We build palletizing cells for bagging and packing plants, and sell them from a catalogue to firms that stack sacks and cartons by hand today. We need a floor-mounted, four-axis palletizing robot arm of our own. It takes a load from a conveyor, swings round, turns it about a vertical axis and sets it down level on a stack.

The halls are indoor and dusty, at 5 to 40 °C, and run two or three shifts. Customers move the arm by fork truck and bolt it to a concrete floor. It works behind a fence, from a control cabinet that stands apart. When power fails it must hold its load in any pose. With the drives off, one person must be able to free each axis.

| Need | Target or limit |
|---|---|
| Payload, gripper included | 80 kg |
| Reach, turning axis to tool axis | at least 2,300 mm |
| Tool face above floor, 1,800 mm out | 300 to 1,650 mm |
| Swing about the base | at least ±140° |
| Speed: base / arm axes / tool | at least 100 / 90 / 200 °/s |
| Repeatability | ±1 mm |
| Tool face out of level, loaded | at most 0.3° |
| Hard limits of base and arm | stop a full-speed run with 80 kg |
| Floor space, all fittings | at most 1,200 × 1,000 mm |
| Mass | at most 1,200 kg |
| Truck forks | 125 × 50 mm, up to 900 mm between centres |
| Tool face | ISO 9409-1-125-6-M10 |
| Supply | 380 V, three-phase, from the cabinet |
| Gripper lines | 10 mm air hose, 24 V, six signals |
| Safety standard | ISO 10218-1 |
| Volume | 200 a year |
| Factory cost without cabinet | at most €24,000 |

---

**What the stack asks of the arm**

1. **Links of 1,100 mm.** The shoulder stands 225 mm ahead of the waist axis and 720 mm up. The flange hangs 220 mm ahead of the wrist pivot and 215 mm below it. Links of 960 mm would just reach 2,300 mm, but with the forearm at its upper limit of 15° they lift the tool face to only 1,613 mm at 1,800 mm out. With 1,100 mm it gets to 1,850 mm. The elbow may open to 30° from straight, so the reach is 225 + 220 + 2 × 1,100 × cos 15° = 2,570 mm.

2. **The worst hold.** About 235 kg hangs at the elbow: payload, wrist, forearm and levelling parts. With the lower arm at 10° above level that is 235 × 9.81 × 1.083 = 2,500 N m. The arm's own weight brings it to an estimated 2,970 N m.

**Keeping motors off the arm**

3. **Both arm drives at the shoulder.** A motor and reducer at the elbow would add 75 kg × 9.81 × 1.083 m = 800 N m. A reducer of the 3,100 N m class has 130 N m to spare. So two reducers face each other on the shoulder axis. The far one turns the lower arm. The near one turns a 580 mm crank, and a rod drives the forearm's 580 mm tail.

4. **A 24 kg counterweight on the crank.** At about 790 mm it takes 190 N m off the near drive, whose worst hold is then an estimated 1,170 N m.

5. **A bearing between crank and lower arm.** Each is bolted to one reducer only. A 65 × 120 × 38 spherical roller bearing joins them, so the near cheek shares the arm's side load. Its play lets both reducers sit on their own pilots.

**Keeping the load level**

6. **Rods, not a fifth motor.** A driven wrist tilt of the flange drive's size means another motor, reducer and cabinet drive to pay for, and puts 22 kg of them at the wrist. Two levelling rods carry the carousel's attitude through an elbow plate to the wrist bracket.

7. **The price of rods is a dead centre.** With the forearm at +15° the upper rod's lever arm shrinks to 451 × sin 13.9° = 108 mm. A moment of about 250 N m from flange and load then puts 2.3 kN in the rod. The forearm's range ends there for that reason. The 25 mm rod buckles at about 33 kN.

8. **Levelling by hand.** Each rod has M24 × 2 at one end and M24 × 1.5 at the other. One turn changes its length by 0.5 mm, and two nuts lock it.

**Drives: one motor, three times**

9. **Cycloidal reducers.** One arc minute of play at 2,570 mm is 0.75 mm, so the repeatability rules out ordinary gearboxes.

10. **Arm axes.** The 26 N m motor through 171 : 1 at 0.8 gives 3,560 N m; the reducer limits this to 3,100. At 3,000 rpm the axis could turn at 105 °/s; it is rated at 100.

11. **Waist.** The harness needs the middle, so the reducer is hollow and its motor stands to one side. The ratio is 35.61 × 109/29 = 133.8, which allows the rated 2,750 N m and 120 °/s. At full reach the inertia is roughly 1,320 kg m², so the peak of 7,500 N m accelerates it at 5.7 rad/s².

12. **Flange.** A 6 N m motor and 81 : 1 allow the rated 385 N m and 240 °/s. The reducer's 160 mm output backs the whole 125 mm tool circle.

13. **The cost aim** settles on the same 5.5 kW motor for three axes: one spare, one type of cabinet drive, and an order of 600 a year.

**Structure**

14. **Ductile iron sand castings** for base, waist ring, carousel, lower arm, crank and forearm. At 200 a year patterns pay, and cores give closed boxes that a weldment would need many seams for. The foundry asks for 1° of draft, 3 mm of stock on faces, and windows for the cores.

15. **Aluminium A356 for elbow plate and wrist bracket**, since their mass loads the shoulder at full arm length.

16. **The far cheek carries the lower arm**, so its web is 24 mm against the near one's 16, with two gussets.

17. **Drive rod.** Full crank torque at 30° of elbow gives 7,500 / (0.58 × sin 30°) = 26 kN. A 40 × 5 tube sees 47 MPa and buckles at about 147 kN. The fatigue of its end welds is still to be worked out.

18. **Pivots.** Elbow, elbow plate and wrist run on paired taper roller bearings with lip seals, against dust. Rod eyes have sealed spherical bearings.

**Running out of travel**

19. **Six polyurethane buffers** stop lower arm, crank and elbow. The arm brings up to 1,340 J with its fall, against a buffer's 1,400 J; the crank 730 J against 750 J.

20. **A bending pin at the waist.** A runaway brings ½ × 1,320 × 2.09² = 2.9 kJ. A 40 mm steel pin, met 5° past the range, bends and is replaced.

21. **Brakes.** 55 N m × 171 = 9,400 N m holds any pose, the worst of which asks 2,970. Four buttons at the base free one brake each. On the cabinet's own 24 V they would be dead whenever it is, so a 24 V, 7 Ah battery in the cabinet feeds these buttons and nothing else.

**Leads and hose**

22. Motor leads, air hose and gripper lead rise through a fixed tube with 62 mm liners. Clips hold the wrist's bundle on both sides of each joint, with a loop between. Air and signals end at a bracket on the wrist.

**Making**

- Sand cast and milled: the six iron and two aluminium castings. The forearm's two ears are honed in line.
- Laser-cut: motor flanges, connector plate, pocket plates, service bracket. Flame-cut: counterweight and rod eyes.
- Sawn: fork pockets, stubs, drive rod. Turned: shafts, sleeves, caps, pins, cable tube.
- Hobbed and case-hardened: pinion and centre wheel.
- Bought: motors, reducers, bearings, seals, buffers, connectors.

**Assembly and service**

1. Base, stop pin, fork pockets, cable tube, waist reducer.
2. Centre gear, waist ring, carousel, the two buffers that the arm will cover, far shoulder reducer.
3. Lower arm and crank, joined on the bench, come in from behind in a sling. The sling stays until the near reducer is screwed on.
4. Shoulder motors, then the waist motor from behind, and the last two buffers.
5. Forearm, elbow plate, drive rod, counterweight, wrist.
6. Levelling rods, grease, harness, connector plate. Pins through paired 10 mm holes set the arm's zeros.

For service, two M8 threads jack each pivot shaft out, and struck buffers unscrew.

**Check against the brief**

- Payload: not shown yet; on estimated masses, 2,970 of 3,100 N m. This 4 % is the tightest margin among the drives; acceleration relies on peak torque. If the weighed parts bring more than 3,100, the arm needs a spring balancer, of which only the studs are in the model.
- Reach: met, 2,570 mm. Height at 1,800 mm: met, up to 1,850 mm, and down to 240 mm with the lower arm at 40° and the forearm at −62°.
- Swing: met, ±165°. Speeds: met by gearing, 120 / 100 / 240 °/s.
- Repeatability: to be tested.
- Level: to be tested. The estimate is 2.5 mrad (0.14°), worst near the upper rod's dead centre.
- Hard limits: to be tested for one axis at a time, and missed at the elbow if both arm axes run into its buffer at full speed: about 910 + 730 = 1,640 J against 1,400 J, and more in folding, when both runs swing the load the same way. The crank's buffer has only 20 J in reserve and the arm's 60 J, so both must be sized again from weighed masses. At the root of the arm's dog a 4 mm fillet would just reach yield, by estimate; the 10 mm one there takes about a fifth off that stress. The elbow's two buffers must be larger, to take both runs and the arm's fall. The force on the buffers' posts and the reducers, and the room beside harness and drive rod, have to be worked out with them.
- Floor space: met, 1,032 × 837 mm over pockets and sockets; overhead, the shoulder motors turn wider than this.
- Bolting down: eight 22 mm holes; the anchors have to be worked out from the forces of a full-speed stop.
- Mass: met on estimates of 980 to 1,080 kg; to be weighed.
- Forks: met, openings of 150 × 70 at 872 mm centres.
- Tool face: met. The flange is 184 mm across where the standard has 160 mm, so a 160 mm step, 8 mm high, is turned on its tool side. It ends 3 mm short of the holes in the rim. Supply and gripper lines: met, with 380 V motors, a 10 mm hose and an 8-pole socket for 24 V and six signals.
- Holding and freeing: met, by the brakes' torque and the buttons' battery. At 1.2 A it frees one brake for over four hours. It doesn't feed the brakes' own outputs, so they still fall in a power cut.
- ISO 10218-1: to be assessed with the cabinet.
- Dust, 5 to 40 °C, and life over two or three shifts: to be tested, once the life of reducers and bearings is calculated for the duty cycle.
- Volume: the processes suit 200 a year, with castings from patterns and the rest cut from stock or bought; foundry and reducer maker have yet to be asked if they can supply it.
- Cost: not costed; the parts must be priced against the €24,000 before release. The two large reducer types have bolt rings made for this arm, which is the main risk.

The model that follows doesn't yet have the elbow's larger buffers. They must be in it before the arm's release.

design.py (build123d, millimetres) builds the pieces and their assembly, and ends with product, the parts list, where each made piece names the folder of its shop programs. Its other words: bodies: what moves as one, the first standing still; joins: how the copies of a body hold; joints: a tree, each at 0 in the pose drawn; loops: pins that close a linkage; couples: gears, screws, belts and cables; cables: drawn only; order: each copy with the way it comes from, and how far; show: about six seconds of the product at work; stands: false if it is held, hung or bolted down; mounted: what a wall, door or bench holds; carries: the load of its use; yearly: how many are made in a year; spec: the ratings, loads, sizes and flows of such a product; drives: what moves each axis; tools: tool points with their payload; unit: two parts of one bought reducer or screw; tolerances: datums, sizes and fits that matter, by piece. Part 1 of 5:

FILE: design.py
"""Four-axis palletizing robot, 80 kg: waist, lower arm, forearm by crank and rod, and a flange that two rods keep level.

Links are drawn as seen from the near side: x forward, y up, z toward the near side. Drives are drawn about z, motor upward.
"""
import math
from functools import cache
from types import SimpleNamespace as Sizes

from build123d import *


# Axes and links
SHOULDER = (225, 720)
ARM_LENGTH, ARM_ANGLE = 1100, 118.5
FOREARM_LENGTH, FOREARM_ANGLE = 1100, -9.5
CRANK_LENGTH = 580
LOWER_LEVER, UPPER_LEVER = (-385, 250), (395, 218)
FLANGE_AHEAD, FLANGE_DROP = 220, 215
DRIVE_ROD_PLANE, UPPER_ROD_PLANE, LOWER_ROD_PLANE = 82, 171, 212
# Degrees above level; the elbow is the lower arm less the forearm. The forearm's range ends 14 degrees short of the upper rod's dead centre,
# and more than a buffer's stroke short of where the counterweight would meet a fork pocket
ARM_RANGE, FOREARM_RANGE, ELBOW_RANGE = (10, 130), (-105, 15), (30, 150)

# Foundry and workshop
DRAFT, STOCK, LEAD = 1, 3, 1
EDGE, FLAME_EDGE = 0.5, 1.5  # the chamfer that breaks a cut edge, and a flame-cut one
BEVEL = STOCK + LEAD  # a cast pad's rim slopes through its stock, so that facing leaves it blunt
PITCH = {3: 0.5, 4: 0.7, 5: 0.8, 6: 1, 8: 1.25, 10: 1.5, 12: 1.75, 16: 2}
TAP_DRILL = {3: 2.5, 4: 3.3, 5: 4.2, 6: 5, 8: 6.8, 10: 8.5, 12: 10.2, 16: 14}
CLEAR = {3: 3.4, 4: 4.5, 6: 6.6, 8: 9, 10: 11, 12: 13.5, 16: 17.5}
HEAD = {3: (5.5, 2.5), 4: (7, 3), 6: (10, 5), 8: (13, 6), 10: (16, 8), 12: (18, 10), 16: (24, 14)}  # ISO 4762: across, key
SLIDE, SNUG, FLOAT = 0.04, 0.01, 1  # play of a pilot; of an outer ring that must slide (H7); along a bearing that doesn't locate
RING_PLAY, CONE_PLAY = 0.15, 0.02  # of the largest pilot, which is milled round; of a shaft in a cone that is clamped, or in its fork (g6)
FIT, SEAT_FIT, PRESS = 0.02, 0.04, 0.09  # interference of an inner ring (k6) or a locating pin (p6), of a cup (P7), and of the cable tube
CLAMP_HOLE = 10  # the mill holds large castings through these
ZERO_D, ZERO_DEPTH = 10, 12  # H7: each axis is zeroed where a pin goes through its two holes, as drawn
CLOCK_D, CLOCK_L, CLOCK_OUT = 10, 24, 6  # a dowel clocks each reducer's output
CLOCK_HEAD, CLOCK_LAND = 9.94, 2  # its head is a diamond, which gives 0.15 toward the pilot and away
GREASE_M, GREASE_PITCH, GREASE_TAPPED, GREASE_LINK_D = 10, 1, 9, 6  # grease goes in on one side of each reducer and out on the other


def step(point, length, angle):
    """The place at that distance and angle from a point."""
    return point[0] + length * math.cos(math.radians(angle)), point[1] + length * math.sin(math.radians(angle))


def circle_of(radius, angles, centre=(0, 0)):
    return [step(centre, radius, a) for a in angles]


def evenly(count, first=0):
    return [first + 360 * k / count for k in range(count)]


def all_corners(*points):
    return [(sx * x, sy * y) for x, y in points for sx in (-1, 1) for sy in (-1, 1)]


def plus(a, b):
    return a[0] + b[0], a[1] + b[1]


ELBOW = step(SHOULDER, ARM_LENGTH, ARM_ANGLE)
WRIST = step(ELBOW, FOREARM_LENGTH, FOREARM_ANGLE)
CRANK_PIN, LUG_PIN, TOP_PIN = step(SHOULDER, -CRANK_LENGTH, FOREARM_ANGLE), plus(SHOULDER, LOWER_LEVER), plus(ELBOW, UPPER_LEVER)
ROUND = "round"  # marks a corner of an outline that is a circle about its point

# Two-stage cycloidal reducers
# The two large ones are a maker's own versions of their class: bolt rings, and the waist's case and bore, are sized to this robot
SHOULDER_GEAR = Sizes(name="cycloidal reducer, RV-320E class, ratio 171, 3136 N m", ratio=171, flange_d=325, flange_h=38, pilot_d=284, pilot_h=8, body_h=66,
                      case_screws=circle_of(152, evenly(24)), case_m=12, case_tapped=0, out_d=245, out_z=-76, top_z=40, bore_d=60, race=16, disc_h=15, disc_z=-15,
                      screw_r=104, screw_angles=(-24, -8, 8, 24), screw_m=16, screw_z=20, crank_r=62, crank_d=26, spur_d=100, spur_z=-66, spur_h=12, clock=(76, 180), kg=44)
WAIST_GEAR = Sizes(name="hollow cycloidal reducer, RV-320C class, ratio 35.61, 3136 N m", ratio=35.61, flange_d=428, flange_h=46, pilot_d=346, pilot_h=12, body_h=36,
                   case_screws=circle_of(202, evenly(24, 97.5)[:20]), case_m=12, case_tapped=28, out_d=300, out_z=-44, top_z=56, bore_d=92, race=18, disc_h=14, disc_z=8,
                   screw_r=128, screw_angles=(-32, -16, 0, 16, 32), screw_m=16, screw_z=52, crank_r=108, crank_d=28, spur_d=70, spur_z=59, spur_h=13, clock=(128, 14), kg=79)
WRIST_GEAR = Sizes(name="cycloidal reducer RV-80E, ratio 81, 784 N m", ratio=81, flange_d=222, flange_h=20, pilot_d=190, pilot_h=8, body_h=52,
                   case_screws=circle_of(102, evenly(16, 11.25)), case_m=8, case_tapped=0, out_d=160, out_z=-58, top_z=24, bore_d=40, race=12, disc_h=11, disc_z=-14,
                   screw_r=60, screw_angles=(-10, 10), screw_m=10, screw_z=None, crank_r=39, crank_d=16, spur_d=52, spur_z=-50, spur_h=9, clock=(40, 60), kg=12.5)
CASE_WALL, RING_PINS, RING_PIN_D, ECCENTRIC, CARRIER_TAPPED = 9, 40, 6, 1.3, 20
CORD, GROOVE_DEPTH, GROOVE_WIDTH = 3, 2.5, 4.2  # O-rings

# Servo motors; z = 0 is the mounting face
MAIN_MOTOR = Sizes(name="AC servo motor 180 frame, 380 V, 5.5 kW, 26 N m, to 3000 rpm, with oil seal, 24 V brake 55 N m, thermal protector and absolute encoder", size=174, corner=99, flange_h=20, body_h=268,
                   shield_d=160, shield_h=20, cap_d=60, cap_h=34, pilot_d=114.3, circle=200, m=12, shaft_d=35, shaft_l=79, end_m=8, key=(10, 8, 50), keyway=(5, 3.3), rotor_d=96, stator_d=158,
                   stack=(52, 182), bearing=(40, 80, 18), seal_d=55, brake=(232, 266), kg=31)
WRIST_MOTOR = Sizes(name="AC servo motor 130 frame, 380 V, 1.5 kW, 6 N m, to 3500 rpm, with oil seal, 24 V brake 12 N m, thermal protector and absolute encoder", size=130, corner=72, flange_h=14, body_h=205,
                    shield_d=116, shield_h=12, cap_d=56, cap_h=28, pilot_d=110, circle=145, m=8, shaft_d=22, shaft_l=57, end_m=6, key=(6, 6, 32), keyway=(3.5, 2.8), rotor_d=66, stator_d=114,
                    stack=(46, 126), bearing=(25, 52, 15), seal_d=40, brake=(172, 202), kg=10)
PILOT_H, SHAFT_SHOULDER, KEY_GAP, SHAFT_TAPPED, FRONT_BEARING_Z, END_WINDING = 3, 5, 8, 22, 8, 18
MOTOR_SEAL_W = 7  # a DIN 3760 seal in each motor's pilot keeps the reducer's grease from its bearings, windings and brake
POWER_PLUG, SIGNAL_PLUG = Sizes(thread=23, d=28, length=62, side=-18, cable=13), Sizes(thread=17, d=22, length=50, side=20, cable=7)
SOCKET_OUT, SOCKET_BACK, SOCKET_NOSE = 20, 45, 12
WRIST_CABLE_D, TOOL_CABLE_D, HOSE_D = 10, 6, 10

# Taper roller bearings with their lip seals, and DIN 472 circlips
ELBOW_CIRCLIP, WRIST_CIRCLIP, EYE_CIRCLIP = (Sizes(bore=bore, t=t, groove=groove, slot=t + 0.15, wide=wide) for bore, t, groove, wide in ((95, 3, 98.5, 7.2), (80, 2.5, 83.5, 7), (62, 2, 65, 5.5)))
ELBOW_BEARING = Sizes(name="taper roller bearing 32012, 60 x 95 x 23", bore=60, od=95, width=23, cup=17.5, rollers=24, land=70, seal=10, circlip=ELBOW_CIRCLIP, grams=590)
WRIST_BEARING = Sizes(name="taper roller bearing 32010, 50 x 80 x 20", bore=50, od=80, width=20, cup=15.5, rollers=22, land=60, seal=8, circlip=WRIST_CIRCLIP, grams=370)
SEAL_IN, BEARING_IN = 1, 12  # how far seal and bearing lie inside a hub's face
CONE_FRONT, CONE_RIB = 0.5, 3.5  # a cone's small end: how far it stands behind its cup's back, and its wall
RING_BEARING = Sizes(name="ball bearing 61820-2RS, 100 x 125 x 13", bore=100, od=125, width=13)
EYE_BEARING = Sizes(name="sealed spherical roller bearing BS2-2206-2RS, 30 x 62 x 25", bore=30, od=62, width=25, race=27, grams=340)
# Between lower arm and crank: it passes up to 25 kN to the near cheek, and its play of 0.13 lets both reducers sit on their pilots
SUPPORT_BEARING = Sizes(name="sealed spherical roller bearing BS2-2213-2RS C4, 65 x 120 x 38, static rating 216 kN", bore=65, od=120, width=38, race=54, grams=1600)

# The waist's stop: a steel pin with a polyurethane sleeve, held by a set screw in its groove
STOP_PIN_D, STOP_PIN_PLAY, STOP_GROOVE, STOP_GROOVE_AT, STOP_SCREW = 40, 0.1, (36, 10), 19, (8, 16)
STOP_SLEEVE_D, STOP_SLEEVE_L, STOP_SLEEVE_GRIP, STOP_TIP = 50, 30, 1, 2
# It meets the dog 5 degrees past the range. It bends in its well at about 55 kN, takes up the 2.9 kJ of a runaway within 15 degrees, and is then replaced
WAIST_STOP, WAIST_STOP_Z, STOP_SOCKET_TOP, STOP_WELL, STOP_COLUMN = (0, 262), (60, 246), 138, (66, 238, 286), (38, 224)

# Six polyurethane buffers stop the lower arm, the crank and the elbow between them. Each is screwed in by the stud on its steel plate
# At full speed with 80 kg the lower arm brings 910 J, and the crank 730 J, rotors included. No stroke puts more than the 15.7 kN m through a reducer that it bears for a moment
HARD_BUFFER = Sizes(d=75, h=58, shore=95, joules=1400, lug=84)  # 910 J take 23 mm and 100 kN; the arm's fall makes that 1340 J, 26 mm and 135 kN
SOFT_BUFFER = Sizes(d=60, h=73, shore=90, joules=750, lug=60)  # 730 J take 34 mm and 61 kN
BUFFER_PLATE, BUFFER_EDGE, BUFFER_STUD, BUFFER_TAPPED = 3, 4, (12, 18), 21
OVERRUN, FINE_OVERRUN = 1.5, 0.6  # degrees past the range at which a buffer is met: between cast faces, and between milled ones
# A link's striking face lies along the angle face, or so far off it; its buffer stands at r and z, anticlockwise of it (way 1) or clockwise; meets is the link's angle then
ARM_FORWARD = Sizes(buffer=HARD_BUFFER, face=121.5, off=0, r=212, z=-137, way=-1, meets=ARM_RANGE[0] - OVERRUN)
ARM_BACK = Sizes(buffer=HARD_BUFFER, face=147.5, off=0, r=212, z=-137, way=1, meets=ARM_RANGE[1] + OVERRUN)
CRANK_DOWN = Sizes(buffer=SOFT_BUFFER, face=259, off=0, r=206, z=161, way=-1, meets=FOREARM_RANGE[0] - OVERRUN)
CRANK_UP = Sizes(buffer=SOFT_BUFFER, face=180, off=90, r=444, z=142, way=1, meets=FOREARM_RANGE[1] + FINE_OVERRUN)  # the stroke ends at 19.7, with the counterweight 10 over a fork pocket
STRETCH = Sizes(buffer=HARD_BUFFER, face=270, off=14, r=141, z=36, way=-1, meets=ELBOW_RANGE[0] - OVERRUN)  # these two stand on the crank, and the lower arm strikes them;
FOLD = Sizes(buffer=HARD_BUFFER, face=30, off=0, r=205, z=36, way=1, meets=ELBOW_RANGE[1] + OVERRUN)  # their strokes end at 19 and 158, with the drive rod still free
LUG_TIP, LUG_ROOM_R, BUFFER_PAD_D = 14, 175, 68  # a cheek's lug is a tooth on its drum; the hub turns inside it
ARM_ZERO, CRANK_ZERO = Sizes(side=-1, r=200, angle=72), Sizes(side=1, r=210, angle=257)  # the zeroing holes in the cheeks

# Base: x toward the far side, y toward the back
PLATE_X, PLATE_Y, PLATE_T, PLATE_CORNER = 400, 415, 34, 88
FOOT_X, FOOT_Y, FOOT_H = 215, 262, 4  # four machined feet
PEDESTAL_R, PEDESTAL_FOOT_R, PEDESTAL_H, PEDESTAL_WALL = 230, 276, 228, 16
DECK_Z, DECK_UNDER, DECK_RECESS = 196, 164, 6  # the deck that carries the waist reducer
PAD_X, PAD_Y, PAD_TOP = 288, 88, 204
BOX_X, BOX_FRONT, BOX_BACK, BOX_TOP, BOX_WALL, NECK_X = 190, 285, 388, 190, 12, (-100, 152)
ROOT_SLOPE, FACED_LOW = 4, PLATE_T + 2  # the milled faces of pads and box run out in a slope at their roots
HATCH_X, HATCH_Z = 155, (66, 164)
DECK_GREASE = Sizes(angle=135, z=177, link_r=134, channel=(8, 4))  # the waist's inlet leads under its reducer
ANCHORS, ANCHOR_D, ANCHOR_SEAT = all_corners((360, 296), (284, 376)), 22, 40
JACK_HOLES, EYE_HOLE, EYE_SEAT = all_corners((360, 236)), (-306, -322), 32  # the eye is for lashing; the robot is lifted by its fork pockets
BASE_DOWELS, BASE_DOWEL_D = [(-236, -386), (236, 386)], 16
SPOT = 2  # depth of a spot face
WAIST_Z = DECK_Z - DECK_RECESS - WAIST_GEAR.out_z

# Fork pockets
POCKET_W, POCKET_H, POCKET_L, POCKET_WALL, POCKET_X, POCKET_Z = 160, 80, 345, 5, 356, 138
STUB_W, STUB_H, STUB_WALL = 120, 60, 5
POCKET_PLATE_W, POCKET_PLATE_H, POCKET_PLATE_T = 170, 130, 12
POCKET_SCREWS = all_corners((68, 51))

# Connector plate and board
COVER_W, COVER_H, COVER_T, COVER_Z = 360, 140, 4, 115
GASKET_T, GASKET_HOLE_D, LIMITER = 2, 13, (6.4, 12, 1.6)  # ISO 7089 washers lie in the gasket and stop its squeeze at a fifth
SHELF_SIZE, SHELF_X, SHELF_TOP, TRUNK_AT = (44, 150, 6), -86, -39, (-14, 135)  # welded on the plate; it carries the clamp for all leads
COVER_SCREWS = [(x, y) for x in (-168, -56, 56, 168) for y in (-60, 60)]
INLET_AT, INLET_CUT, INLET_SCREWS, INLET_FLANGE, INLET_H, INLET_BACK = [(-130, 5), (-78, 5)], (36, 66), all_corners((16, 41.5)), (43, 93, 4), 28, 18
AIR_INLET, AIR_THREAD, EARTH_STUD, BASE_EARTH = (-32, 25), 16, (-42, -25), (145, BOX_FRONT + BOX_WALL + 2, 140)
BUTTON_AT, BUTTON_THREAD, BUTTON_BACK, PANEL_HOLE_D = [(16, y) for y in (-36, -12, 12, 36)], 16, 26, 16.2  # one frees each brake
BOARD_W, BOARD_H, BOARD_T, BOARD_X, STANDOFF_H, STANDOFF_D = 120, 80, 1.6, 92, 12, 4.2
BOARD_HOLES, BOARD_HOLE_D = all_corners((55, 35)), 3.2
BOARD_AXIS_PLUGS, BOARD_BUTTON_PLUGS = ([(x, y) for y in (24, 8, -8, -24)] for x in (-8, -41))
BOARD_BRAKE_PLUG, BOARD_DATA_PLUG = (-54, 0), (26, -21)
BOARD_CELL, CELL_PEGS, CELL_PEG_D = (48, 26), [(6, -2.75), (-6, -49.23)], 2.64  # a Keystone 2460 holder

# Waist ring, its gears and the cable tube
RING_R, RING_LOW, LEDGE_Z, RING_WALL_R, RING_ROOM_R, LID_Z, RING_TOP = 228, 231, 302, 190, 177, 367, 405
RIBS, RIB_T, RIB_R = 12, 14, 256
DOG_W, DOG_R, DOG_Z, DOG_ZERO_Z = 40, (240, 270), (208, 312), 218
GEAR_MODULE, PINION_TEETH, WHEEL_TEETH, BACKLASH = 2, 29, 109, 0.12
MOTOR_OFFSET, MOTOR_BEARING = GEAR_MODULE * (PINION_TEETH + WHEEL_TEETH) / 2, 60  # the waist motor stands behind the shoulder
WAIST_MOTOR = step((0, 0), MOTOR_OFFSET, MOTOR_BEARING)
WHEEL_Z, WHEEL_H, WHEEL_WEB, WHEEL_BORE, WHEEL_DISH = 338, 22, 10, 108, 184
WHEEL_SCREWS = circle_of(66, evenly(6))
PINION_FACE, PINION_HUB_D, PINION_WASHER = 38, 50, (46, 6)
TUBE_D, TUBE_BORE, TUBE_COLLAR, TUBE_TOP, TUBE_SEAL = 80, 68, (88, 6), 403, (100, 10)
LINER_SEAT, LINER_FLANGE, LINER_BORE, LINER_ROUND = (69, 12), (78, 4), 62, 4  # acetal, in both mouths of the tube
FLOOR_SCREWS = circle_of(160, (-105, -77, -24, 0, 24, 80, 100, 123, 146, 165))  # forward, toward the near side; the motor stands in the widest gap
FLOOR_WASHER, FLOOR_BOSS_D, FLOOR_SPOT_D, FLOOR_GRIP = (17, 30, 4), 34, 36, 44  # hardened washers on faced, unpainted bosses, which let the screws stretch
FLOOR_DOWELS, DOWEL_D, DOWEL_L, DOWEL_SLOT = circle_of(160, (-56, 134.5)), 12, 36, 2  # the second one stands in a slot
RING_GREASE_Z, RING_GREASE = 361, -15  # the outlet, level with the top of the gears

# Carousel
FLOOR_LOW, FLOOR_TOP, FLOOR_R, FLOOR_HOLE_D = 408, 432, 258, 112
MOTOR_NOTCH, FLOOR_FAR_END = 92, -100  # the floor is open behind, for the waist motor
CHEEK_IN, CHEEK_WEB, CHEEK_OUT = 196, 212, 250
FAR_WEB, ROOT_R, ROOT_X = 220, 20, (-70, -1, 336)  # the far cheek carries the lower arm: its web is thicker, and both cheeks have a fillet at the floor
FAR_GUSSETS, GUSSET_FOOT_Z, GUSSET_T = [(-2, 500, 190), (122, 490, 178)], 122, 16  # from the floor to the far cheek: back face, top, inner edge there
SEAT_Z, HOUSING_R, HOUSING_OUT, HOUSING_IN = 190, 186, 226, 176
DRUM_R, DRUM_IN, DRUM_BORE_END = 168, 128, 152
CHEEK_FRONT = [(328, FLOOR_LOW, 14), (408, 595, 200), (456, 672, 60), (456, 864, 6), (345, 864, 20), (300, 900, 80)]
NEAR_CHEEK = [*CHEEK_FRONT, (66, 900, 12), (-112, 686, 20), (-70, 580, 100), (-76, FLOOR_LOW, 8)]
FAR_CHEEK = [*CHEEK_FRONT, (120, 900, 100), (20, 790, 100), (40, 612, 100), (-2, 500, 100), (-2, FLOOR_LOW, 8)]
POCKET_FRONT = [(315, FLOOR_TOP, 14), (391, 603, 200), (438, 678, 40), (438, 846, 8), (225, 846, 8)]
NEAR_POCKETS = [[*POCKET_FRONT, (150, 882, 8), (75, 882, 10), (-86, 688, 10), (60, 640, 10), (16, 498, 80), (16, FLOOR_TOP, 10)],
                [(0, FLOOR_TOP, 8), (0, 502, 80), (15, 548, 8), (-52, 548, 8), (-56, FLOOR_TOP, 8)],
                [(21, 566, 8), (40, 629, 8), (-86, 671, 8), (-52, 583, 20), (-52, 566, 6)]]
FAR_POCKETS = [[*POCKET_FRONT, (130, 880, 60), (50, 780, 80), (74, 610, 100), (30, 498, 80), (30, FLOOR_TOP, 10)]]
CHEEK_HOLE, CHEEK_HOLE_D = (66, 498), 90
CHEEK_PORT, CHEEK_PORT_D = (-28, 705), 48  # for the near motor's cables
FLOOR_CLIP_R, FLOOR_CLIP_ANGLES = 84, (-56, 56, -12, 105)
NEAR_CLIP, FAR_CLIP_U = (-32, 604), 16  # clips on the cheeks keep the shoulder motors' leads away from the links
CHEEK_CLAMPS, FLOOR_CLAMPS = [(150, 470), (255, 470), (415, 820)], [(280, -60), (280, 60), (-200, 115)]
APRON = [(328, FLOOR_LOW, 10), (386, 540, 6), (364, 540, 6), (316, FLOOR_TOP, 12), (250, FLOOR_TOP, 4), (250, FLOOR_LOW, 4)]
SHELF_TIP, SHELF_Z, SHELF_T, SHELF_HALF, GUSSET_FOOT = 438, 528, 16, 90, (335, 440)
LUG_R, LUG_T, LUG_IN = 50, 28, 198
LUG_FRAME = [(-206, 945, 10), (-190, 878, 30), (-112, 686, 6), (-60, 730, 6), (80, 880, 6), (66, 900, 6), (-92, 962, 30), (-118, 1000, 10)]
LUG_WINDOW = [(-168, 878, 14), (-100, 712, 5), (46, 888, 5), (-112, 926, 14)]
LUG_RELIEF = [(0, -42, 2), (100, -24, 20), (260, -16, 2), (260, 80, 2), (0, 80, 2)]  # from the pin: the rod swings forward here
FAR_LUG, FAR_LUG_R, FAR_LUG_IN, FAR_LUG_FOOT, FAR_PLINTH = (278, 974), 46, 207, (205, 360), (200, 322, 928, 135)

# Motor flange of the shoulder
FLANGE_D, FLANGE_T, FLANGE_GREASE = 346, 24, circle_of(120, (90, 270))  # inlet and vent
HUB_GREASE_R, HUB_GREASE_Z = 76, 99  # the outlet leads from the dish of each hub to its rim

# Lower arm: x toward the elbow, y toward the back
ARM_HALF, ARM_WALL, ARM_EDGE = 77, 10, 8
ARM_SHANK = [(700, -174, 700), (1040, -78, 150), (ARM_LENGTH, 0, 86, ROUND), (1040, 102, 200), (300, 62, 400)]
ARM_FOOT_R, ARM_FRONT = 90, ARM_SHANK[0][1]  # the lips of its mouth are the faces that strike the elbow's buffers
ARM_OUTLINE = [(0, 0, ARM_FOOT_R, ROUND), (STRETCH.off, -ARM_FOOT_R, 5), (STRETCH.off, ARM_FRONT, 10), *ARM_SHANK, (236, 77, 12), *[(*step((0, 0), r, FOLD.face), 10) for r in (250, 150)]]
ARM_THICKER, ARM_RUNOUT = 9, (955, -102, 300)  # the windowed front wall is twisted by the waist, so it is thicker on the inside; that runs out short of the top window
ARM_CORE = [*[(x, y + ARM_THICKER, r) for x, y, r in ((29, ARM_FRONT, 20), ARM_SHANK[0])], ARM_RUNOUT, *ARM_SHANK[1:], (215, 82, 40), (29, 48, 20)]  # the hollow lies a wall inside this
ARM_MOUTH = [(-120, -96, 5), (46, -96, 5), (158, 54, 5), (120, 120, 5), (-120, 120, 5)]
ARM_DOG_R, ARM_DOG_END, DOG_ROOT = (173, 240), 170, 18  # it reaches out over the far cheek's drum, and widens by so many degrees to the hub
ARM_WINDOWS, ARM_WINDOW_W = [(54, 174), (242, 362), (430, 550), (618, 738), (798, 866), (918, 972), (1030, 1084)], 88
ARM_DISC_R, ARM_DISC_IN, HUB_R, HUB_FACE, HUB_RECESS, HUB_WEB, HUB_TUBE_R = 166, 57, 160, 120, 6, 30, 66
ARM_HEAD_R, ARM_BOSS, ARM_BOSS_R, ARM_BOSS_FACE, CROSS_TUBE_R = 58, (955, 6), 52, 83, 28
ARM_SCREW = (200, -70)
ARM_CLAMPS = [(125, -130), (190, 45), (1030, 60)]
SUPPORT_Z = ARM_HALF - SUPPORT_BEARING.width  # the shoulder of the crank's support bearing

# Crank and counterweight, drawn along the forearm
CRANK_HUB_R, CRANK_IN, CRANK_PLATE, CRANK_T, CRANK_RAMP = 136, 86, 172, 28, (-240, -385)
CRANK_OUTLINE = [(0, 0, 124, ROUND), (-300, 64, 300), (-878, 50, 14), (-878, -252, 14), (-706, -278, 14), (-698, -180, 120), (-630, -88, 80), (-380, -88, 300)]
# An ear under the hub carries the dog that strikes the near cheek's buffer, and two posts for the elbow's, which a rib joins back to back
CRANK_EAR = [(-110, -10, 6), (-236, -10, 10), (-236, -118, 10), (-92, -176, 40), (-48, -238, 8), (8, -242, 8), (56, -182, 8), (84, -90, 6)]
POST_RIB, POST_RIB_END = [(-206, -112, 4), (-6, -166, 4), (0, -142, 4), (-200, -88, 4)], 30
CRANK_DOG_R, CRANK_DOG_T, CRANK_DOG_END, POST_END = (183, 238), 52, 188, -3
STRETCH_POST, FOLD_POST = [(108, 0), (180, 0), (180, 50), (108, 50)], [(166, 0), (244, 0), (232, 46), (160, 52)]  # along the buffer's seat, and behind it
CRANK_PAD = (72, 28, 110)  # the ledge that lands on the floor's buffer: long, thick, and its inner edge
CRANK_CLAMPS = [(-185, -30), (-185, 55), (-470, -10)]
WEIGHT_T, WEIGHT_OUTLINE = 60, [(-876, -250, 12), (-708, -276, 12), (-708, 22, 12), (-783, 50, 12), (-876, 48, 12)]  # sloped above for the drive rod, and below to pass over the fork pockets
WEIGHT_SCREWS, WEIGHT_TAPPED = [(x, 18 - 82 * k) for x in (-856, -744) for k in range(4)], 22

# Forearm: x toward the wrist
FOREARM_WALL, FOREARM_EDGE, TAIL_R, NOSE_R = 9, 8, 44, 57
FOREARM_OUTLINE = [(-CRANK_LENGTH, 0, TAIL_R, ROUND), (-380, 24, 150), (-130, 132, 160), (70, 132, 160), (236, 76, 300), (660, -4, 600), (925, -NOSE_R, 300),
                   (FOREARM_LENGTH, 0, NOSE_R, ROUND), (870, NOSE_R, 400), (125, 246, 400), (-130, 236, 400), (-500, 96, 200)]
FOREARM_WIDTHS = [(-700, 56), (-450, 56), (-180, 98), (140, 98), (420, 85), (1250, 85)]
EAR_IN, EAR_OUT, EAR_FACE, EAR_R = 81, 98, 100, 55
EAR_OUTLINE = [(0, 0, EAR_R, ROUND), (112, 128, 8), (60, 160, 8), (-110, 160, 8), (-160, 128, 8)]
FOREARM_WINDOWS, FOREARM_WINDOW_W = [(270, 400), (490, 620), (710, 840)], 92
FOREARM_HATCHES, FOREARM_HATCH_W = [(-480, -380), (120, 250)], 70  # underneath; the front one takes the harness
FOREARM_PORT, FOREARM_PORT_D = (880, 4), 60  # the harness leaves by the far wall
FOREARM_CLAMPS = [(-300, 105), (-60, 205), (100, 200), (260, 110)]
NOSE_HALF = FOREARM_WIDTHS[-1][1]

# Elbow plate, shaft and cap
ELBOW_PLATE_IN, ELBOW_PLATE_OUT, ELBOW_HUB, ELBOW_HUB_R, PIN_BOSS_R = 108, 146, (102, 178), 58, 40
ELBOW_PLATE_OUTLINE = [(0, 0, 62, ROUND), (452, 205, 40), (408, 276, 16), (120, 196, 300), (-45, 160, 120), (*LOWER_LEVER, 42, ROUND)]
SHAFT_FLANGE_D, SHAFT_FLANGE_T, SHAFT_CIRCLE = 106, 10, 44
SHAFT_SCREWS, SHAFT_JACKS, PULLER_GROOVE = circle_of(SHAFT_CIRCLE, evenly(4, 45)), circle_of(SHAFT_CIRCLE, evenly(2)), (4, 1.5)  # two M8 threads jack a shaft out
CAP_SCREWS, CAP_PILOT, CAP_GAP, CAP_TAPPED = circle_of(16, evenly(3, 30)), 3, 2, 20
ELBOW_CAP_D, ELBOW_CAP_T, ELBOW_CAP_BOSS, ELBOW_CAP_GRIP = 110, 6, (56, 6), 10

# Wrist bracket, shaft, cap and tool flange
BRACKET_IN, BRACKET_OUT, BRACKET_FACE, BRACKET_BOSS_R, APEX_R, APEX_IN = 89, 115, 125, 60, 48, 66
PLATFORM_X, PLATFORM_LOW, PLATFORM_TOP, MOTOR_PAD_TOP, MOTOR_PAD_D = (102, 338), -108, -84, -80, 168
BRACKET_FOOT = [(0, 0, BRACKET_BOSS_R - 2, ROUND), (92, -90, 10), (PLATFORM_X[0], PLATFORM_LOW + 2, 4), (PLATFORM_X[1], PLATFORM_LOW + 2, 4)]
BRACKET_OUTLINE = [*BRACKET_FOOT, (456, 215, 50), (412, 274, 16), (330, 232, 80), (100, 64, 80)]
BRACKET_WINDOW = [(118, -26, 10), (292, -24, 12), (356, 136, 10), (338, 160, 8), (104, -4, 10)]
FAR_WALL, FAR_WALL_T = [*BRACKET_FOOT, (PLATFORM_X[1], -72, 8), (230, -26, 100)], 20
STRUT_FOOT, STRUT_HEAD, STRUT_T = (326, -92, 12), (428, 186, 78), 22
BRACKET_RIB, BRACKET_RIB_IN = [(318, -100, 3), (339, -100, 3), (443, 183, 3), (422, 190, 3)], 68  # it widens the near wall's front edge
WRIST_CAP_D, WRIST_CAP_T, WRIST_CAP_GRIP = 64, 8, 3
WRIST_GREASE_R, BRACKET_PORT, BRACKET_PORT_D, BRACKET_ZERO_Y = 76, (135, -46), 40, -94
TOOL_D, TOOL_RECESS = 184, 4
TOOL_STEP = (160, 8)  # the standard's rim: across (h8), and high, which ends short of the holes in the flange's own rim
TOOL_HOLES, TOOL_PIN, TOOL_PIN_D, TOOL_PILOT_D, TOOL_PILOT_H = circle_of(62.5, evenly(6, 30)), (62.5, 0), 10, 80, 8  # ISO 9409-1-125-6-M10
TOOL_GRIP, TOOL_RIM_Z, TOOL_GREASE = 18, 16, -110  # under its screws' heads; the height of the holes in its rim; the angle of the grease outlet
TOOL_ZERO = 90  # this hole lies under the one in the bracket's far wall, for a gauge with two pins

# Service bracket on the wrist's far wall: x forward, y away from the wall, z up. It carries a cable clip, the tool's air and its signals
SERVICE_T, SERVICE_Y, SERVICE_X, SERVICE_W, SERVICE_DOWN, SERVICE_UP, SERVICE_RELIEF, SERVICE_CORNER = 4, -77, (50, 206), 86, 27, 42, 14, 3
SERVICE_SCREWS, SERVICE_CLIP, SERVICE_OUTLETS = [(125, -18), (180, -18)], (64, 55), [(62, 25), (34, 25)]
SOCKET_THREAD, SOCKET_PITCH, SOCKET_L = 16, 1.5, 15

# Rods, their eyes and pins
EYE_W, EYE_PLATE, EYE_SHOULDER_D = 40, 50, 54  # an eye is faced on both sides, since its thickness sets the rod's play
LEVEL_ROD_D, DRIVE_ROD_D, DRIVE_ROD_WALL, ROD_SOCKET, ROD_PLAY = 25, 40, 5, 12, 0.2
LEVEL_EYE, DRIVE_EYE = Sizes(r=38, tip=66, neck=36, spigot=0, stock=1), Sizes(r=43, tip=80, neck=40, spigot=ROD_SOCKET, stock=0)
# A levelling rod is turned by a bar through its middle until the flange is level, and locked; its two threads differ by 0.5 a turn
ROD_M, ROD_PITCHES, ROD_THREAD_L, ROD_ENGAGED, EYE_TAPPED, ROD_NUT, TOMMY_D = 24, {"Coarse": 2, "Fine": 1.5}, 38, 19, 24, (36, 12), 8
THRUST_D, THRUST_T, THRUST_PLAY = 70, 1, 0.3  # an acetal washer behind each eye keeps its rod from rolling by more than half a degree
PIN_WASHER = (13, 35, 5)  # DIN 6340, under the screws that bear on aluminium
HOST_FACE, PIN_DEPTH, PIN_FLOOR, PIN_COLLAR_D, PIN_HEAD_D, PIN_HEAD_Z = 23, 25, 9, 38, 59, (16.5, 21)
PIN_CAP_D, PIN_CAP_T, PIN_CAP_GRIP, PIN_CAP_PILOT = 62, 14, 7, 2
STUD_SEAT, STUD_NECK_D, STUD_HEAD, STUD_NOSE = (42, 2), 70, (86, 20), (52, 5)  # the studs for spring balancers: across, long
STUD_DIMPLE, PIN_DIMPLE = (20, 3), (6, 2)  # in the middle of their heads: across, deep
LUG_STUD_L, ARM_STUD_L = 62, 116

# Harness. The bundles pack into 20 and 35.2, so each clamp's liner is squeezed by 0.5 or more a side
CLIP_D, TRUNK_D, CLIP_W, CLIP_LINER, CLIP_FOOT, CLIP_REACH = 19, 34, 15, 1.8, 2, 9
CLIP_SCREW_X = CLIP_D / 2 + CLIP_REACH
ARM_CLIPS, FOREARM_CLIPS = (480, 680), (520, 755)
HUB_LOOP_PLANE = -31  # the wrist's bundle goes round the hub between the arm's disc and the crank's posts
GROMMET_WALL, GROMMET_LIP, GUARD_T = 5, 3, 4
ARM_WINDOW_R, FOREARM_HATCH_R = 12, 20


def common_tangent(a, b):
    """Where a line leaves circle a and meets circle b; a radius is positive where the outline turns left."""
    reach, way = math.dist(a[:2], b[:2]), math.atan2(b[1] - a[1], b[0] - a[0])
    way -= math.asin((b[2] - a[2]) / reach)
    return [(c[0] + c[2] * math.sin(way), c[1] - c[2] * math.cos(way)) for c in (a, b)], way


def arcs_of(corners, inset=0):
    """Centre and radius of each arc of an outline. Corners run anticlockwise: (x, y, fillet), or (x, y, radius, ROUND)."""
    posts = [(c[0], c[1], c[2] if ROUND in c else 0) for c in corners]
    ways = [common_tangent(a, b)[1] for a, b in zip(posts, posts[1:] + posts[:1])]
    arcs = []
    for k, corner in enumerate(corners):
        x, y, r = corner[:3]
        if ROUND not in corner:
            turn = (ways[k] - ways[k - 1] + math.pi) % math.tau - math.pi
            r = math.copysign(max(r, inset + 2) if turn > 0 else r, turn)
            x, y = step((x, y), r / math.cos(turn / 2), math.degrees(ways[k - 1] + turn / 2) + 90)
        arcs.append((x, y, r - inset))
    return arcs


def path_of(corners, inset=0):
    """For each arc of an outline: its start, middle, end, centre and radius. Straight lines join them."""
    arcs = arcs_of(corners, inset)
    lines = [common_tangent(a, b) for a, b in zip(arcs, arcs[1:] + arcs[:1])]
    path = []
    for k, (x, y, r) in enumerate(arcs):
        (_, start), before = lines[k - 1]
        (end, _), after = lines[k]
        turn = (after - before) % math.tau if r > 0 else -((before - after) % math.tau)
        path.append((start, step((x, y), r, math.degrees(before + turn / 2) - 90), end, (x, y), r))
    return path


def outline(corners, inset=0):
    """A sketch of straight lines and tangent arcs."""
    path = path_of(corners, inset)
    with BuildSketch() as sketch:
        with BuildLine():
            for arc, following in zip(path, path[1:] + path[:1]):
                ThreePointArc(*arc[:3])
                Line(arc[2], following[0])
        make_face()
    return sketch.face()


def oblong(x0, x1, y0, y1, r):
    return [(x0, y0, r), (x1, y0, r), (x1, y1, r), (x0, y1, r)]


def drafted(corners, z0, z1, edge=0, inset=0, draft=DRAFT):
    """A cast body of that outline at z0, which narrows toward z1; edge rounds its rim there."""
    with BuildPart() as body:
        extrude(outline(corners, inset), abs(z1 - z0), dir=(0, 0, 1), taper=draft)
        if edge:
            fillet(body.faces().sort_by(Axis.Z)[-1].edges(), edge)
        if z1 < z0:
            mirror(about=Plane.XY, mode=Mode.REPLACE)
    return body.part.translate((0, 0, z0))


def both_sides(corners, half, edge=0, inset=0):
    """A cast body that is parted in its middle."""
    with BuildPart() as body:
        add(drafted(corners, 0, half, edge, inset))
        mirror(about=Plane.XY)
    return body.part


def slab(corners, low, high, plane=Plane.XY, inset=0):
    """A straight prism of that outline."""
    return plane.location * Solid.extrude(outline(corners, inset).translate((0, 0, low)), (0, 0, high - low))


def turned(*profile):
    """A body of revolution about z from corners (radius, z), or (radius, z, fillet)."""
    with BuildPart() as body:
        with BuildSketch(Plane.XZ) as section:
            corners = [p[:2] for p in profile]
            anticlockwise = sum(a[0] * b[1] - a[1] * b[0] for a, b in zip(corners, corners[1:] + corners[:1])) > 0
            Polygon(*(corners if anticlockwise else corners[::-1]), align=None)
            for r, z, size in [p for p in profile if len(p) > 2]:
                fillet(section.vertices().sort_by_distance((r, z, 0))[0], size)
        revolve(axis=Axis.Z)
    return body.part


def sleeve(bore, outside, low, high):
    """A plain ring, or with no bore a disc."""
    return turned((bore / 2, low), (outside / 2, low), (outside / 2, high), (bore / 2, high))


def boss(radius, z0, z1, edge=0, foot=0, bevel=0):
    """A round cast boss that narrows toward z1; edge rounds its rim or bevel slopes it, and foot is the fillet at its root."""
    way, top = math.copysign(1, z1 - z0), radius - abs(z1 - z0) * math.tan(math.radians(DRAFT))
    root = [(radius + foot, z0 - way), (radius + foot, z0), (radius, z0, foot)] if foot else [(radius, z0)]
    rim = [(top, z1 - way * bevel), (top - bevel, z1)] if bevel else [(top, z1, edge) if edge else (top, z1)]
    return turned((0, root[0][1]), *root, *rim, (0, z1))


def bored(*steps, lead=LEAD):
    """What a cutter takes for a stepped bore down from z = 0: (diameter, depth), widest first, with a lead-in chamfer."""
    mouth, profile, z = steps[0][0] / 2, [], -lead
    for d, depth in steps:
        profile += [(d / 2, z), (d / 2, -depth)]
        z = -depth
    return turned((0, 0.01), (mouth + lead, 0.01), *([(mouth + lead, 0)] if lead else []), *profile, (0, z))


def point_of(d):
    """The height of a drill's point of 118 degrees."""
    return d / 2 / math.tan(math.radians(59))


def drilled(d, depth):
    return turned((0, 1), (d / 2, 1), (d / 2, -depth), (0, -depth - point_of(d)))


def slot(length, width, depth, angle):
    """What an end mill takes for a slot down from z = 0."""
    with BuildPart() as tool:
        with BuildSketch():
            SlotOverall(length, width, angle)
        extrude(amount=-depth)
    return tool.part


def drill_depth(m, depth):
    return depth + 2 * PITCH[m]


def tapped(m, depth):
    """A blind metric thread down from z = 0, with the drilled hole under it."""
    core, end = TAP_DRILL[m], drill_depth(m, depth)
    return turned((0, 1), (m / 2, 1), (m / 2, -depth), (core / 2, -depth), (core / 2, -end), (0, -end - point_of(core)))


def on_face(z, points=((0, 0),), side=1):
    """Places on the face at z that looks up (side 1) or down (side -1); holes go in from there."""
    return Locations(*[Pos(x, y, z) * Rot(0 if side > 0 else 180, 0, 0) for x, y in points])


def facing(point, way):
    return Plane(point, z_dir=way).location


def cut(*tools):
    """Takes these away from the piece that is being built, at each of the current places."""
    add(list(tools), mode=Mode.SUBTRACT)


def carrier_screws(gear):
    """Three groups of screws, between the crankshafts."""
    return circle_of(gear.screw_r, [group + a for group in evenly(3, 60) for a in gear.screw_angles])


def motor_screws(motor, turn=0, centre=(0, 0)):
    return circle_of(motor.circle / 2, evenly(4, 45 + turn), centre)


def on_rim(radius, angle, z):
    """A place on a round wall; holes go in from there."""
    return facing((*step((0, 0), radius, angle), z), (*step((0, 0), 1, angle), 0))


def clock_place(gear):
    return step((0, 0), *gear.clock)


def clock_hole():
    return sleeve(0, CLOCK_D, CLOCK_OUT - CLOCK_L, 1)


def grease_way(length):
    """A drilled passage down from z = 0, tapped at its mouth."""
    mouth, way = GREASE_M / 2, (GREASE_M - GREASE_PITCH) / 2
    return turned((0, 3), (mouth, 3), (mouth, -GREASE_TAPPED), (way, -GREASE_TAPPED), (way, -length), (0, -length - point_of(2 * way)))


def roller_hub(bearing, low, high, inset=BEARING_IN):
    """A pair of taper roller bearings, back to back in one bore; their cups stand on circlips, or both on one."""
    backs, t = (low + inset + bearing.width, high - inset - bearing.width), bearing.circlip.t
    circlips = sorted({backs[0], backs[1] - t})
    return Sizes(bearing=bearing, low=low, high=high, inset=inset, backs=backs, d=bearing.od - SEAT_FIT, circlips=circlips,
                 grooves=[z + (t - bearing.circlip.slot) * (z < circlips[-1]) for z in circlips])


def hub_bore(hub):
    circlip = hub.bearing.circlip
    with BuildPart() as tool:
        for z, side in ((hub.low, -1), (hub.high, 1)):
            with on_face(z, side=side):
                add(bored((hub.d, (hub.high - hub.low) / 2 + 1)))
        add([sleeve(0, circlip.groove, z, z + circlip.slot) for z in hub.grooves])
    return tool.part


PIN_SEAT = (EYE_BEARING.bore, PIN_DEPTH + 1)
PIN_SCREW_SEAT, PIN_WASHER_SEAT, PIN_SPOT, PIN_RECESS_R, PIN_RECESS_EDGE = 20, PIN_WASHER[1] + 1, 1.5, 21, 5
PIN_RECESS_Z = PIN_SEAT[1] + PIN_FLOOR + PIN_SPOT


def pin_seat(spot=PIN_SCREW_SEAT):
    """The bore for a rod pin down from z = 0, with the hole and the seat for its screw."""
    with BuildPart() as tool:
        add(bored(PIN_SEAT, (CLEAR[12], PIN_RECESS_Z)))
        add(sleeve(0, spot, -PIN_RECESS_Z - PIN_RECESS_EDGE, PIN_SPOT - PIN_RECESS_Z))
    return tool.part


def pin_recess(length):
    """The core that hollows a pin's boss of that length from behind."""
    return turned((0, -length - 40), (PIN_RECESS_R - 3, -length - 40), (PIN_RECESS_R + 1, -length), (PIN_RECESS_R, -PIN_RECESS_Z, PIN_RECESS_EDGE), (0, -PIN_RECESS_Z))


def faced(d):
    """The stock that is milled off a round pad."""
    return sleeve(0, d, 0, 2 * STOCK)


def broken_edge(d, size=LEAD, outside=False):
    """What is chamfered off the mouth of a hole, or outside off the rim of a boss, in the face at z = 0."""
    way = -1 if outside else 1
    return turned((d / 2 + way * (size + STOCK), STOCK), (d / 2 - way * EDGE, -size - EDGE), (d / 2 - way * EDGE, STOCK))


def clip_on_wall(a, b, x, wall, lean=0):
    """A cable clip's place inside the wall from corner a to corner b of an outline: y along the wall, z into the hollow."""
    way = Vector(b[0] - a[0], b[1] - a[1]).normalized()
    inward = Vector(-way.Y, way.X)
    foot = Vector(*a[:2]) + way * (x - a[0]) / way.X + inward * wall
    return Plane(foot, x_dir=way.cross(inward), z_dir=inward).location * Rot(0, -lean, 0)


def spur_outline(teeth):
    """Involute teeth of 20 degrees, the first on +x."""
    pitch_r = GEAR_MODULE * teeth / 2
    base_r, tip_r, root_r = pitch_r * math.cos(math.radians(20)), pitch_r + GEAR_MODULE, pitch_r - 1.25 * GEAR_MODULE

    def involute(r):
        angle = math.acos(min(base_r / r, 1))
        return math.degrees(math.tan(angle) - angle)

    def half(r):
        return 90 / teeth - math.degrees(BACKLASH / 2 / pitch_r) + involute(pitch_r) - involute(r)

    low = max(base_r, root_r)
    radii = (low, (low + tip_r) / 2, tip_r)
    with BuildLine() as tooth:
        for side in (-1, 1):
            ThreePointArc(*[step((0, 0), r, side * half(r)) for r in radii])
            if low > root_r:
                Line(*[step((0, 0), r, side * half(low)) for r in (root_r, low)])
        ThreePointArc(*circle_of(tip_r, (-half(tip_r), 0, half(tip_r))))
        ThreePointArc(*circle_of(root_r, (half(low), 180 / teeth, 360 / teeth - half(low))))
    return Face(Wire([edge.rotate(Axis.Z, a) for a in evenly(teeth) for edge in tooth.edges()]))


# Base

PLATE_OUTLINE = [(sx * (PLATE_X - a), sy * (PLATE_Y - b), 10) for sx, sy in ((1, -1), (1, 1), (-1, 1), (-1, -1))
                 for a, b in ((PLATE_CORNER, 0), (0, PLATE_CORNER))[::-sx * sy]]
FOOT_OUTLINE = [(FOOT_X, FOOT_Y, 20), (PLATE_X - 2, FOOT_Y, 10), (PLATE_X - 2, PLATE_Y - PLATE_CORNER - 1, 10), (PLATE_X - PLATE_CORNER - 1, PLATE_Y - 2, 10), (FOOT_X, PLATE_Y - 2, 10)]
HATCH = oblong(-HATCH_X, HATCH_X, *HATCH_Z, 15)
DECK_SEAT = ((WAIST_GEAR.out_d + SLIDE, DECK_RECESS), (TUBE_D, DECK_Z - DECK_UNDER + 1))
DECK_PAD_D = WAIST_GEAR.out_d + 24


def pedestal_r(z):
    return PEDESTAL_FOOT_R + (PEDESTAL_R - PEDESTAL_FOOT_R) * (z - PLATE_T) / (PEDESTAL_H - PLATE_T)


DECK_INLET_R = round(pedestal_r(DECK_GREASE.z) + 1.5)
DECK_INLET, DECK_INLET_L = on_rim(DECK_INLET_R, DECK_GREASE.angle, DECK_GREASE.z), DECK_INLET_R - DECK_GREASE.link_r + 2
DECK_CHANNEL = [step((0, 0), r, DECK_GREASE.angle) for r in (WAIST_GEAR.bore_d / 2, DECK_GREASE.link_r)]
STOP_SCREW_AT = (0, BOX_FRONT + BOX_WALL + 2, WAIST_STOP_Z[0] + STOP_GROOVE_AT)


@cache
def base_body():
    """The base as the pattern forms it."""
    well = PEDESTAL_R - PEDESTAL_WALL
    with BuildPart() as body:
        add(drafted(FOOT_OUTLINE, FOOT_H, -STOCK, draft=5))
        mirror(about=Plane.XZ)
        mirror(about=Plane.YZ)
        add(drafted(PLATE_OUTLINE, FOOT_H, PLATE_T, edge=4))
        add(turned((0, FOOT_H + 2), (PEDESTAL_FOOT_R + 34, FOOT_H + 2), (PEDESTAL_FOOT_R + 34, PLATE_T), (PEDESTAL_FOOT_R, PLATE_T, 20), (PEDESTAL_R, PEDESTAL_H, 4),
                   (well, PEDESTAL_H, 4), (well - 2, DECK_Z - 2, 6), (DECK_PAD_D / 2, DECK_Z - 2), (DECK_PAD_D / 2 - 1, DECK_Z + STOCK), (0, DECK_Z + STOCK)))
        add(drafted(oblong(*NECK_X, 168, BOX_FRONT + 20, 10), PLATE_T - 2, BOX_TOP - 2, edge=6))
        pads = [(oblong(*sorted((side * (well - 4), side * (PAD_X + 2 * STOCK))), -PAD_Y - 3, PAD_Y + 3, 10), PAD_TOP) for side in (-1, 1)]
        for corners, top in [*pads, (oblong(-BOX_X - 2, BOX_X + 2, BOX_FRONT, BOX_BACK + 2 * STOCK, 10), BOX_TOP)]:
            add([drafted(corners, PLATE_T - 2, top, edge=4), drafted(corners, PLATE_T - 1, PLATE_T + ROOT_SLOPE + 1, inset=-ROOT_SLOPE - 1, draft=45)])
        cut(drafted(oblong(-STOP_WELL[0], *STOP_WELL, 10), BOX_TOP + 4, STOP_SOCKET_TOP, edge=4, draft=2))
    return body.part

@cache
def base_room():
    """The hollow under the deck, and the harness's way from the hatch, which passes beside the stop pin's well and column."""
    (half, front), back = STOP_COLUMN, BOX_FRONT + BOX_WALL + 2
    with BuildPart() as room:
        add(turned((0, -10), (PEDESTAL_FOOT_R - 10, -10), (PEDESTAL_R - 1, DECK_UNDER, 16), (TUBE_D / 2 - STOCK, DECK_UNDER), (TUBE_D / 2 - STOCK, DECK_Z + 10), (0, DECK_Z + 10)))
        add(slab(oblong(half, NECK_X[1] - BOX_WALL - 4, 50, DECK_UNDER - 4, 14), -BOX_FRONT - 30, -150, Plane.XZ))
        add(slab(oblong(NECK_X[0] + BOX_WALL + 4, -half, 50, STOP_SOCKET_TOP - 14, 14), -BOX_FRONT - 30, -150, Plane.XZ))
        add(slab(oblong(BOX_WALL - BOX_X + 2, BOX_X - BOX_WALL - 2, PLATE_T + 4, BOX_TOP - BOX_WALL, 10), 20 - BOX_BACK, -BOX_FRONT - BOX_WALL - 2, Plane.XZ))
        add(slab(HATCH, -BOX_BACK - 20, -BOX_BACK + 30, Plane.XZ))
        add(slab(oblong(32 - PAD_X, PAD_X - 32, 20, DECK_UNDER - 2, 14), 20 - PAD_Y, PAD_Y - 20, Plane.XZ))  # behind the pads
        cut(slab(oblong(-STOP_WELL[0] - BOX_WALL, STOP_WELL[0] + BOX_WALL, STOP_SOCKET_TOP - 14, DECK_UNDER + 10, 8), -back, -front, Plane.XZ))
        cut(slab(oblong(-half, half, WAIST_STOP_Z[0] - 14, STOP_SOCKET_TOP, 8), -back, -front, Plane.XZ))
    return room.part


def upright_stock(out, top, half):
    """What is milled off an upright face that looks along +x, with the chamfer on its top edge."""
    with BuildPart() as stock:
        with BuildSketch(Plane.XZ):
            Polygon((out, FACED_LOW), (out + 20, FACED_LOW), (out + 20, top + LEAD), (out - 2 * LEAD, top + LEAD), (out, top - LEAD), align=None)
        extrude(amount=half + 20, both=True)
    return stock.part


def make_base():
    with BuildPart() as base:
        add(base_body())
        cut(base_room())
        cut(slab(oblong(-PLATE_X, PLATE_X, -PLATE_Y, PLATE_Y, 1), -10, 0))
        with on_face(DECK_Z):
            cut(faced(DECK_PAD_D + 10), bored(*DECK_SEAT))
        with on_face(DECK_Z - DECK_RECESS, carrier_screws(WAIST_GEAR)):
            cut(sleeve(0, 16, -40, 1))
        with PolarLocations(0, 2):
            cut(upright_stock(PAD_X, PAD_TOP, PAD_Y))
        for side in (-1, 1):
            with Locations(*[facing((side * PAD_X, y, POCKET_Z + z), (side, 0, 0)) for y, z in POCKET_SCREWS]):
                cut(tapped(12, 22))
        with on_face(DECK_Z - DECK_RECESS, [clock_place(WAIST_GEAR)]):
            cut(clock_hole())
        with on_face(DECK_Z - DECK_RECESS, [tuple((Vector(DECK_CHANNEL[0]) + DECK_CHANNEL[1]) / 2)[:2]]):
            cut(slot(math.dist(*DECK_CHANNEL) + DECK_GREASE.channel[0], *DECK_GREASE.channel, DECK_GREASE.angle))
        with on_face(DECK_Z - DECK_RECESS, DECK_CHANNEL[1:]):
            cut(drilled(GREASE_LINK_D, DECK_Z - DECK_RECESS - DECK_GREASE.z))
        with Locations(DECK_INLET):
            cut(grease_way(DECK_INLET_L))
        with Locations(on_rim(PEDESTAL_R, -90, DOG_ZERO_Z)):
            cut(sleeve(0, ZERO_D, -PEDESTAL_WALL - 3, 5))
        with Locations(WAIST_STOP):
            cut(sleeve(0, STOP_PIN_D, WAIST_STOP_Z[0], STOP_SOCKET_TOP + 1))
        with Locations(facing(STOP_SCREW_AT, (0, 1, 0))):
            cut(sleeve(0, STOP_SCREW[0], WAIST_STOP[1] - STOP_SCREW_AT[1], 1))
        cut(upright_stock(BOX_BACK, BOX_TOP, BOX_X).rotate(Axis.Z, 90))
        with Locations(*[facing((x, BOX_BACK, COVER_Z + z), (0, 1, 0)) for x, z in COVER_SCREWS]):
            cut(tapped(6, 13))
        with Locations(facing(BASE_EARTH, (0, 1, 0))):
            cut(tapped(6, 12))
        with on_face(PLATE_T, ANCHORS):
            cut(bored((ANCHOR_SEAT, SPOT), lead=EDGE))
        with on_face(PLATE_T - SPOT, ANCHORS):
            cut(bored((ANCHOR_D, PLATE_T), lead=EDGE))
        with on_face(PLATE_T, [EYE_HOLE]):
            cut(bored((EYE_SEAT, SPOT), (12, PLATE_T + 1), lead=EDGE))
        with on_face(PLATE_T, JACK_HOLES):
            cut(bored((12, PLATE_T), lead=EDGE))
        with on_face(PLATE_T, BASE_DOWELS):
            cut(bored((BASE_DOWEL_D, PLATE_T + 1), lead=EDGE))
    return base.part


# Waist ring

RING_SEAT_Z, SKIRT_BORE = WAIST_Z + WAIST_GEAR.flange_h, WAIST_GEAR.flange_d + 4
RING_SEAT = ((SKIRT_BORE, RING_SEAT_Z - RING_LOW), (WAIST_GEAR.pilot_d + RING_PLAY, RING_SEAT_Z - RING_LOW + 16))
RING_BEARING_SEAT = ((RING_BEARING.od + SNUG, RING_BEARING.width + FLOAT), (RING_BEARING.od - 8, RING_BEARING.width + 3))
LID_SEAT = (*RING_BEARING_SEAT, (TUBE_SEAL[0], RING_BEARING.width + 5 + TUBE_SEAL[1]), (TUBE_D + 4, RING_TOP - LID_Z + 1))
MOTOR_SEAT = ((MAIN_MOTOR.pilot_d + SLIDE, 10),)
MOTOR_PAD_R, LID_PAD_D = 113, RING_BEARING.od + 24
RING_SCREWS, RING_DOWELS = ([(-w, -u) for u, w in points] for points in (FLOOR_SCREWS, FLOOR_DOWELS))
RING_CLAMPS = circle_of(112, (150, 215, 325))  # the mill holds the ring through these, and they are plugged
RING_OUTLET = on_rim(RING_WALL_R, RING_GREASE, RING_GREASE_Z)


@cache
def waist_ring_casting():
    top, seat, pilot = RING_TOP + STOCK, RING_SEAT_Z - STOCK, WAIST_GEAR.pilot_d / 2 - STOCK
    with BuildPart() as ring:
        add(turned((SKIRT_BORE / 2 - STOCK, RING_LOW), (RING_R - 1.5, RING_LOW, 2), (RING_R, LEDGE_Z, 3), (RING_WALL_R, LEDGE_Z, 2), (RING_WALL_R, top), (0, top), (0, LID_Z - STOCK),
                   (LID_PAD_D / 2, LID_Z - STOCK), (LID_PAD_D / 2 + 2, LID_Z + 1), (RING_ROOM_R, LID_Z + 1, 6), (RING_ROOM_R, RING_SEAT_Z + 20, 4), (pilot, RING_SEAT_Z + 14),
                   (pilot, seat), (SKIRT_BORE / 2 - STOCK, seat)))
        rib = [(RING_WALL_R - 4, LEDGE_Z - 6, 2), (RING_R - 2, LEDGE_Z - 6, 2), (RING_R + 2, LEDGE_Z + 36, 100), (RIB_R, RING_TOP - 1, 3), (RING_WALL_R - 4, RING_TOP - 1, 2)]
        with Locations(*[Rot(0, 0, a) for a in evenly(RIBS) if a != MOTOR_BEARING]):
            add(slab(rib, -RIB_T / 2, RIB_T / 2, Plane.XZ))
        with Locations(WAIST_MOTOR):
            add(boss(MOTOR_PAD_R, LID_Z + 4, top, bevel=BEVEL + EDGE))
            cut(sleeve(0, MAIN_MOTOR.pilot_d - 2 * STOCK, RING_TOP - 9, top), sleeve(0, 72, LID_Z - 10, top))
        dog = [(RING_R - 8, RING_LOW + 10, 3), (DOG_R[0], RING_LOW + 10, 4), (DOG_R[0], DOG_Z[0], 3), (DOG_R[1], DOG_Z[0], 5), (DOG_R[1], DOG_Z[1] - 30, 30), (RING_R + 8, DOG_Z[1], 8), (RING_R - 8, DOG_Z[1], 3)]
        add(slab(dog, -DOG_W / 2, DOG_W / 2, Plane((0, 0, 0), (0, -1, 0), (-1, 0, 0))))
        cut(sleeve(0, TUBE_D + 4 - 2 * STOCK, LID_Z - 10, top))
    return ring.part


def make_waist_ring():
    with BuildPart() as ring:
        add(waist_ring_casting())
        with on_face(RING_TOP):
            cut(faced(2 * RIB_R + 20), broken_edge(LID_SEAT[3][0]))
        with on_face(RING_LOW, side=-1):
            cut(bored(*RING_SEAT))
        with on_face(RING_SEAT_Z, side=-1):
            cut(bored((RING_SEAT[1][0], 2)))
        with on_face(LID_Z, side=-1):
            cut(faced(LID_PAD_D + 10), bored(*LID_SEAT))
        with on_face(RING_TOP, [WAIST_MOTOR]):
            cut(bored(*MOTOR_SEAT))
        with on_face(RING_TOP, motor_screws(MAIN_MOTOR, MOTOR_BEARING, WAIST_MOTOR)):
            cut(tapped(12, 19))
        with on_face(RING_TOP, RING_SCREWS):
            cut(tapped(16, 25))
        with on_face(RING_TOP, RING_DOWELS):
            cut(sleeve(0, DOWEL_D, -DOWEL_L / 2, 1))
        with on_face(RING_TOP, RING_CLAMPS):
            cut(sleeve(0, 12, LID_Z - RING_TOP - 1, 1))
        with on_face(LEDGE_Z, WAIST_GEAR.case_screws):
            cut(bored((20, SPOT), (CLEAR[12], 30), lead=0))
        with Locations(RING_OUTLET):
            cut(sleeve(0, GREASE_M, -20, 1))
        with Locations(on_rim(DOG_R[1], -90, DOG_ZERO_Z)):
            cut(sleeve(0, ZERO_D, DOG_R[0] - DOG_R[1] - 1, 1))
    return ring.part


# Carousel

PLAN = Plane((0, 0, 0), (1, 0, 0), (0, -1, 0))  # a link seen from below: forward, toward the near side, down
FLOOR_PAD_D, FLOOR_BOSS_TOP = 2 * RING_WALL_R + 6, RING_TOP + FLOOR_GRIP
CHEEK_SEAT = ((SHOULDER_GEAR.flange_d + 3, HOUSING_OUT - SEAT_Z), (SHOULDER_GEAR.pilot_d + SLIDE, HOUSING_OUT - DRUM_BORE_END + 4))
LUG_FACE = LOWER_ROD_PLANE + HOST_FACE
LUG_SPOT_D, DOWEL_DEPTH = 44, DOWEL_L / 2 + 2
DOWEL_WAY = Vector(1, 0).get_signed_angle(Vector(FLOOR_DOWELS[1]) - Vector(FLOOR_DOWELS[0]), Vector(0, 0, 1))
CAROUSEL_STOPS, ELBOW_STOPS = (ARM_FORWARD, ARM_BACK, CRANK_DOWN, CRANK_UP), (STRETCH, FOLD)
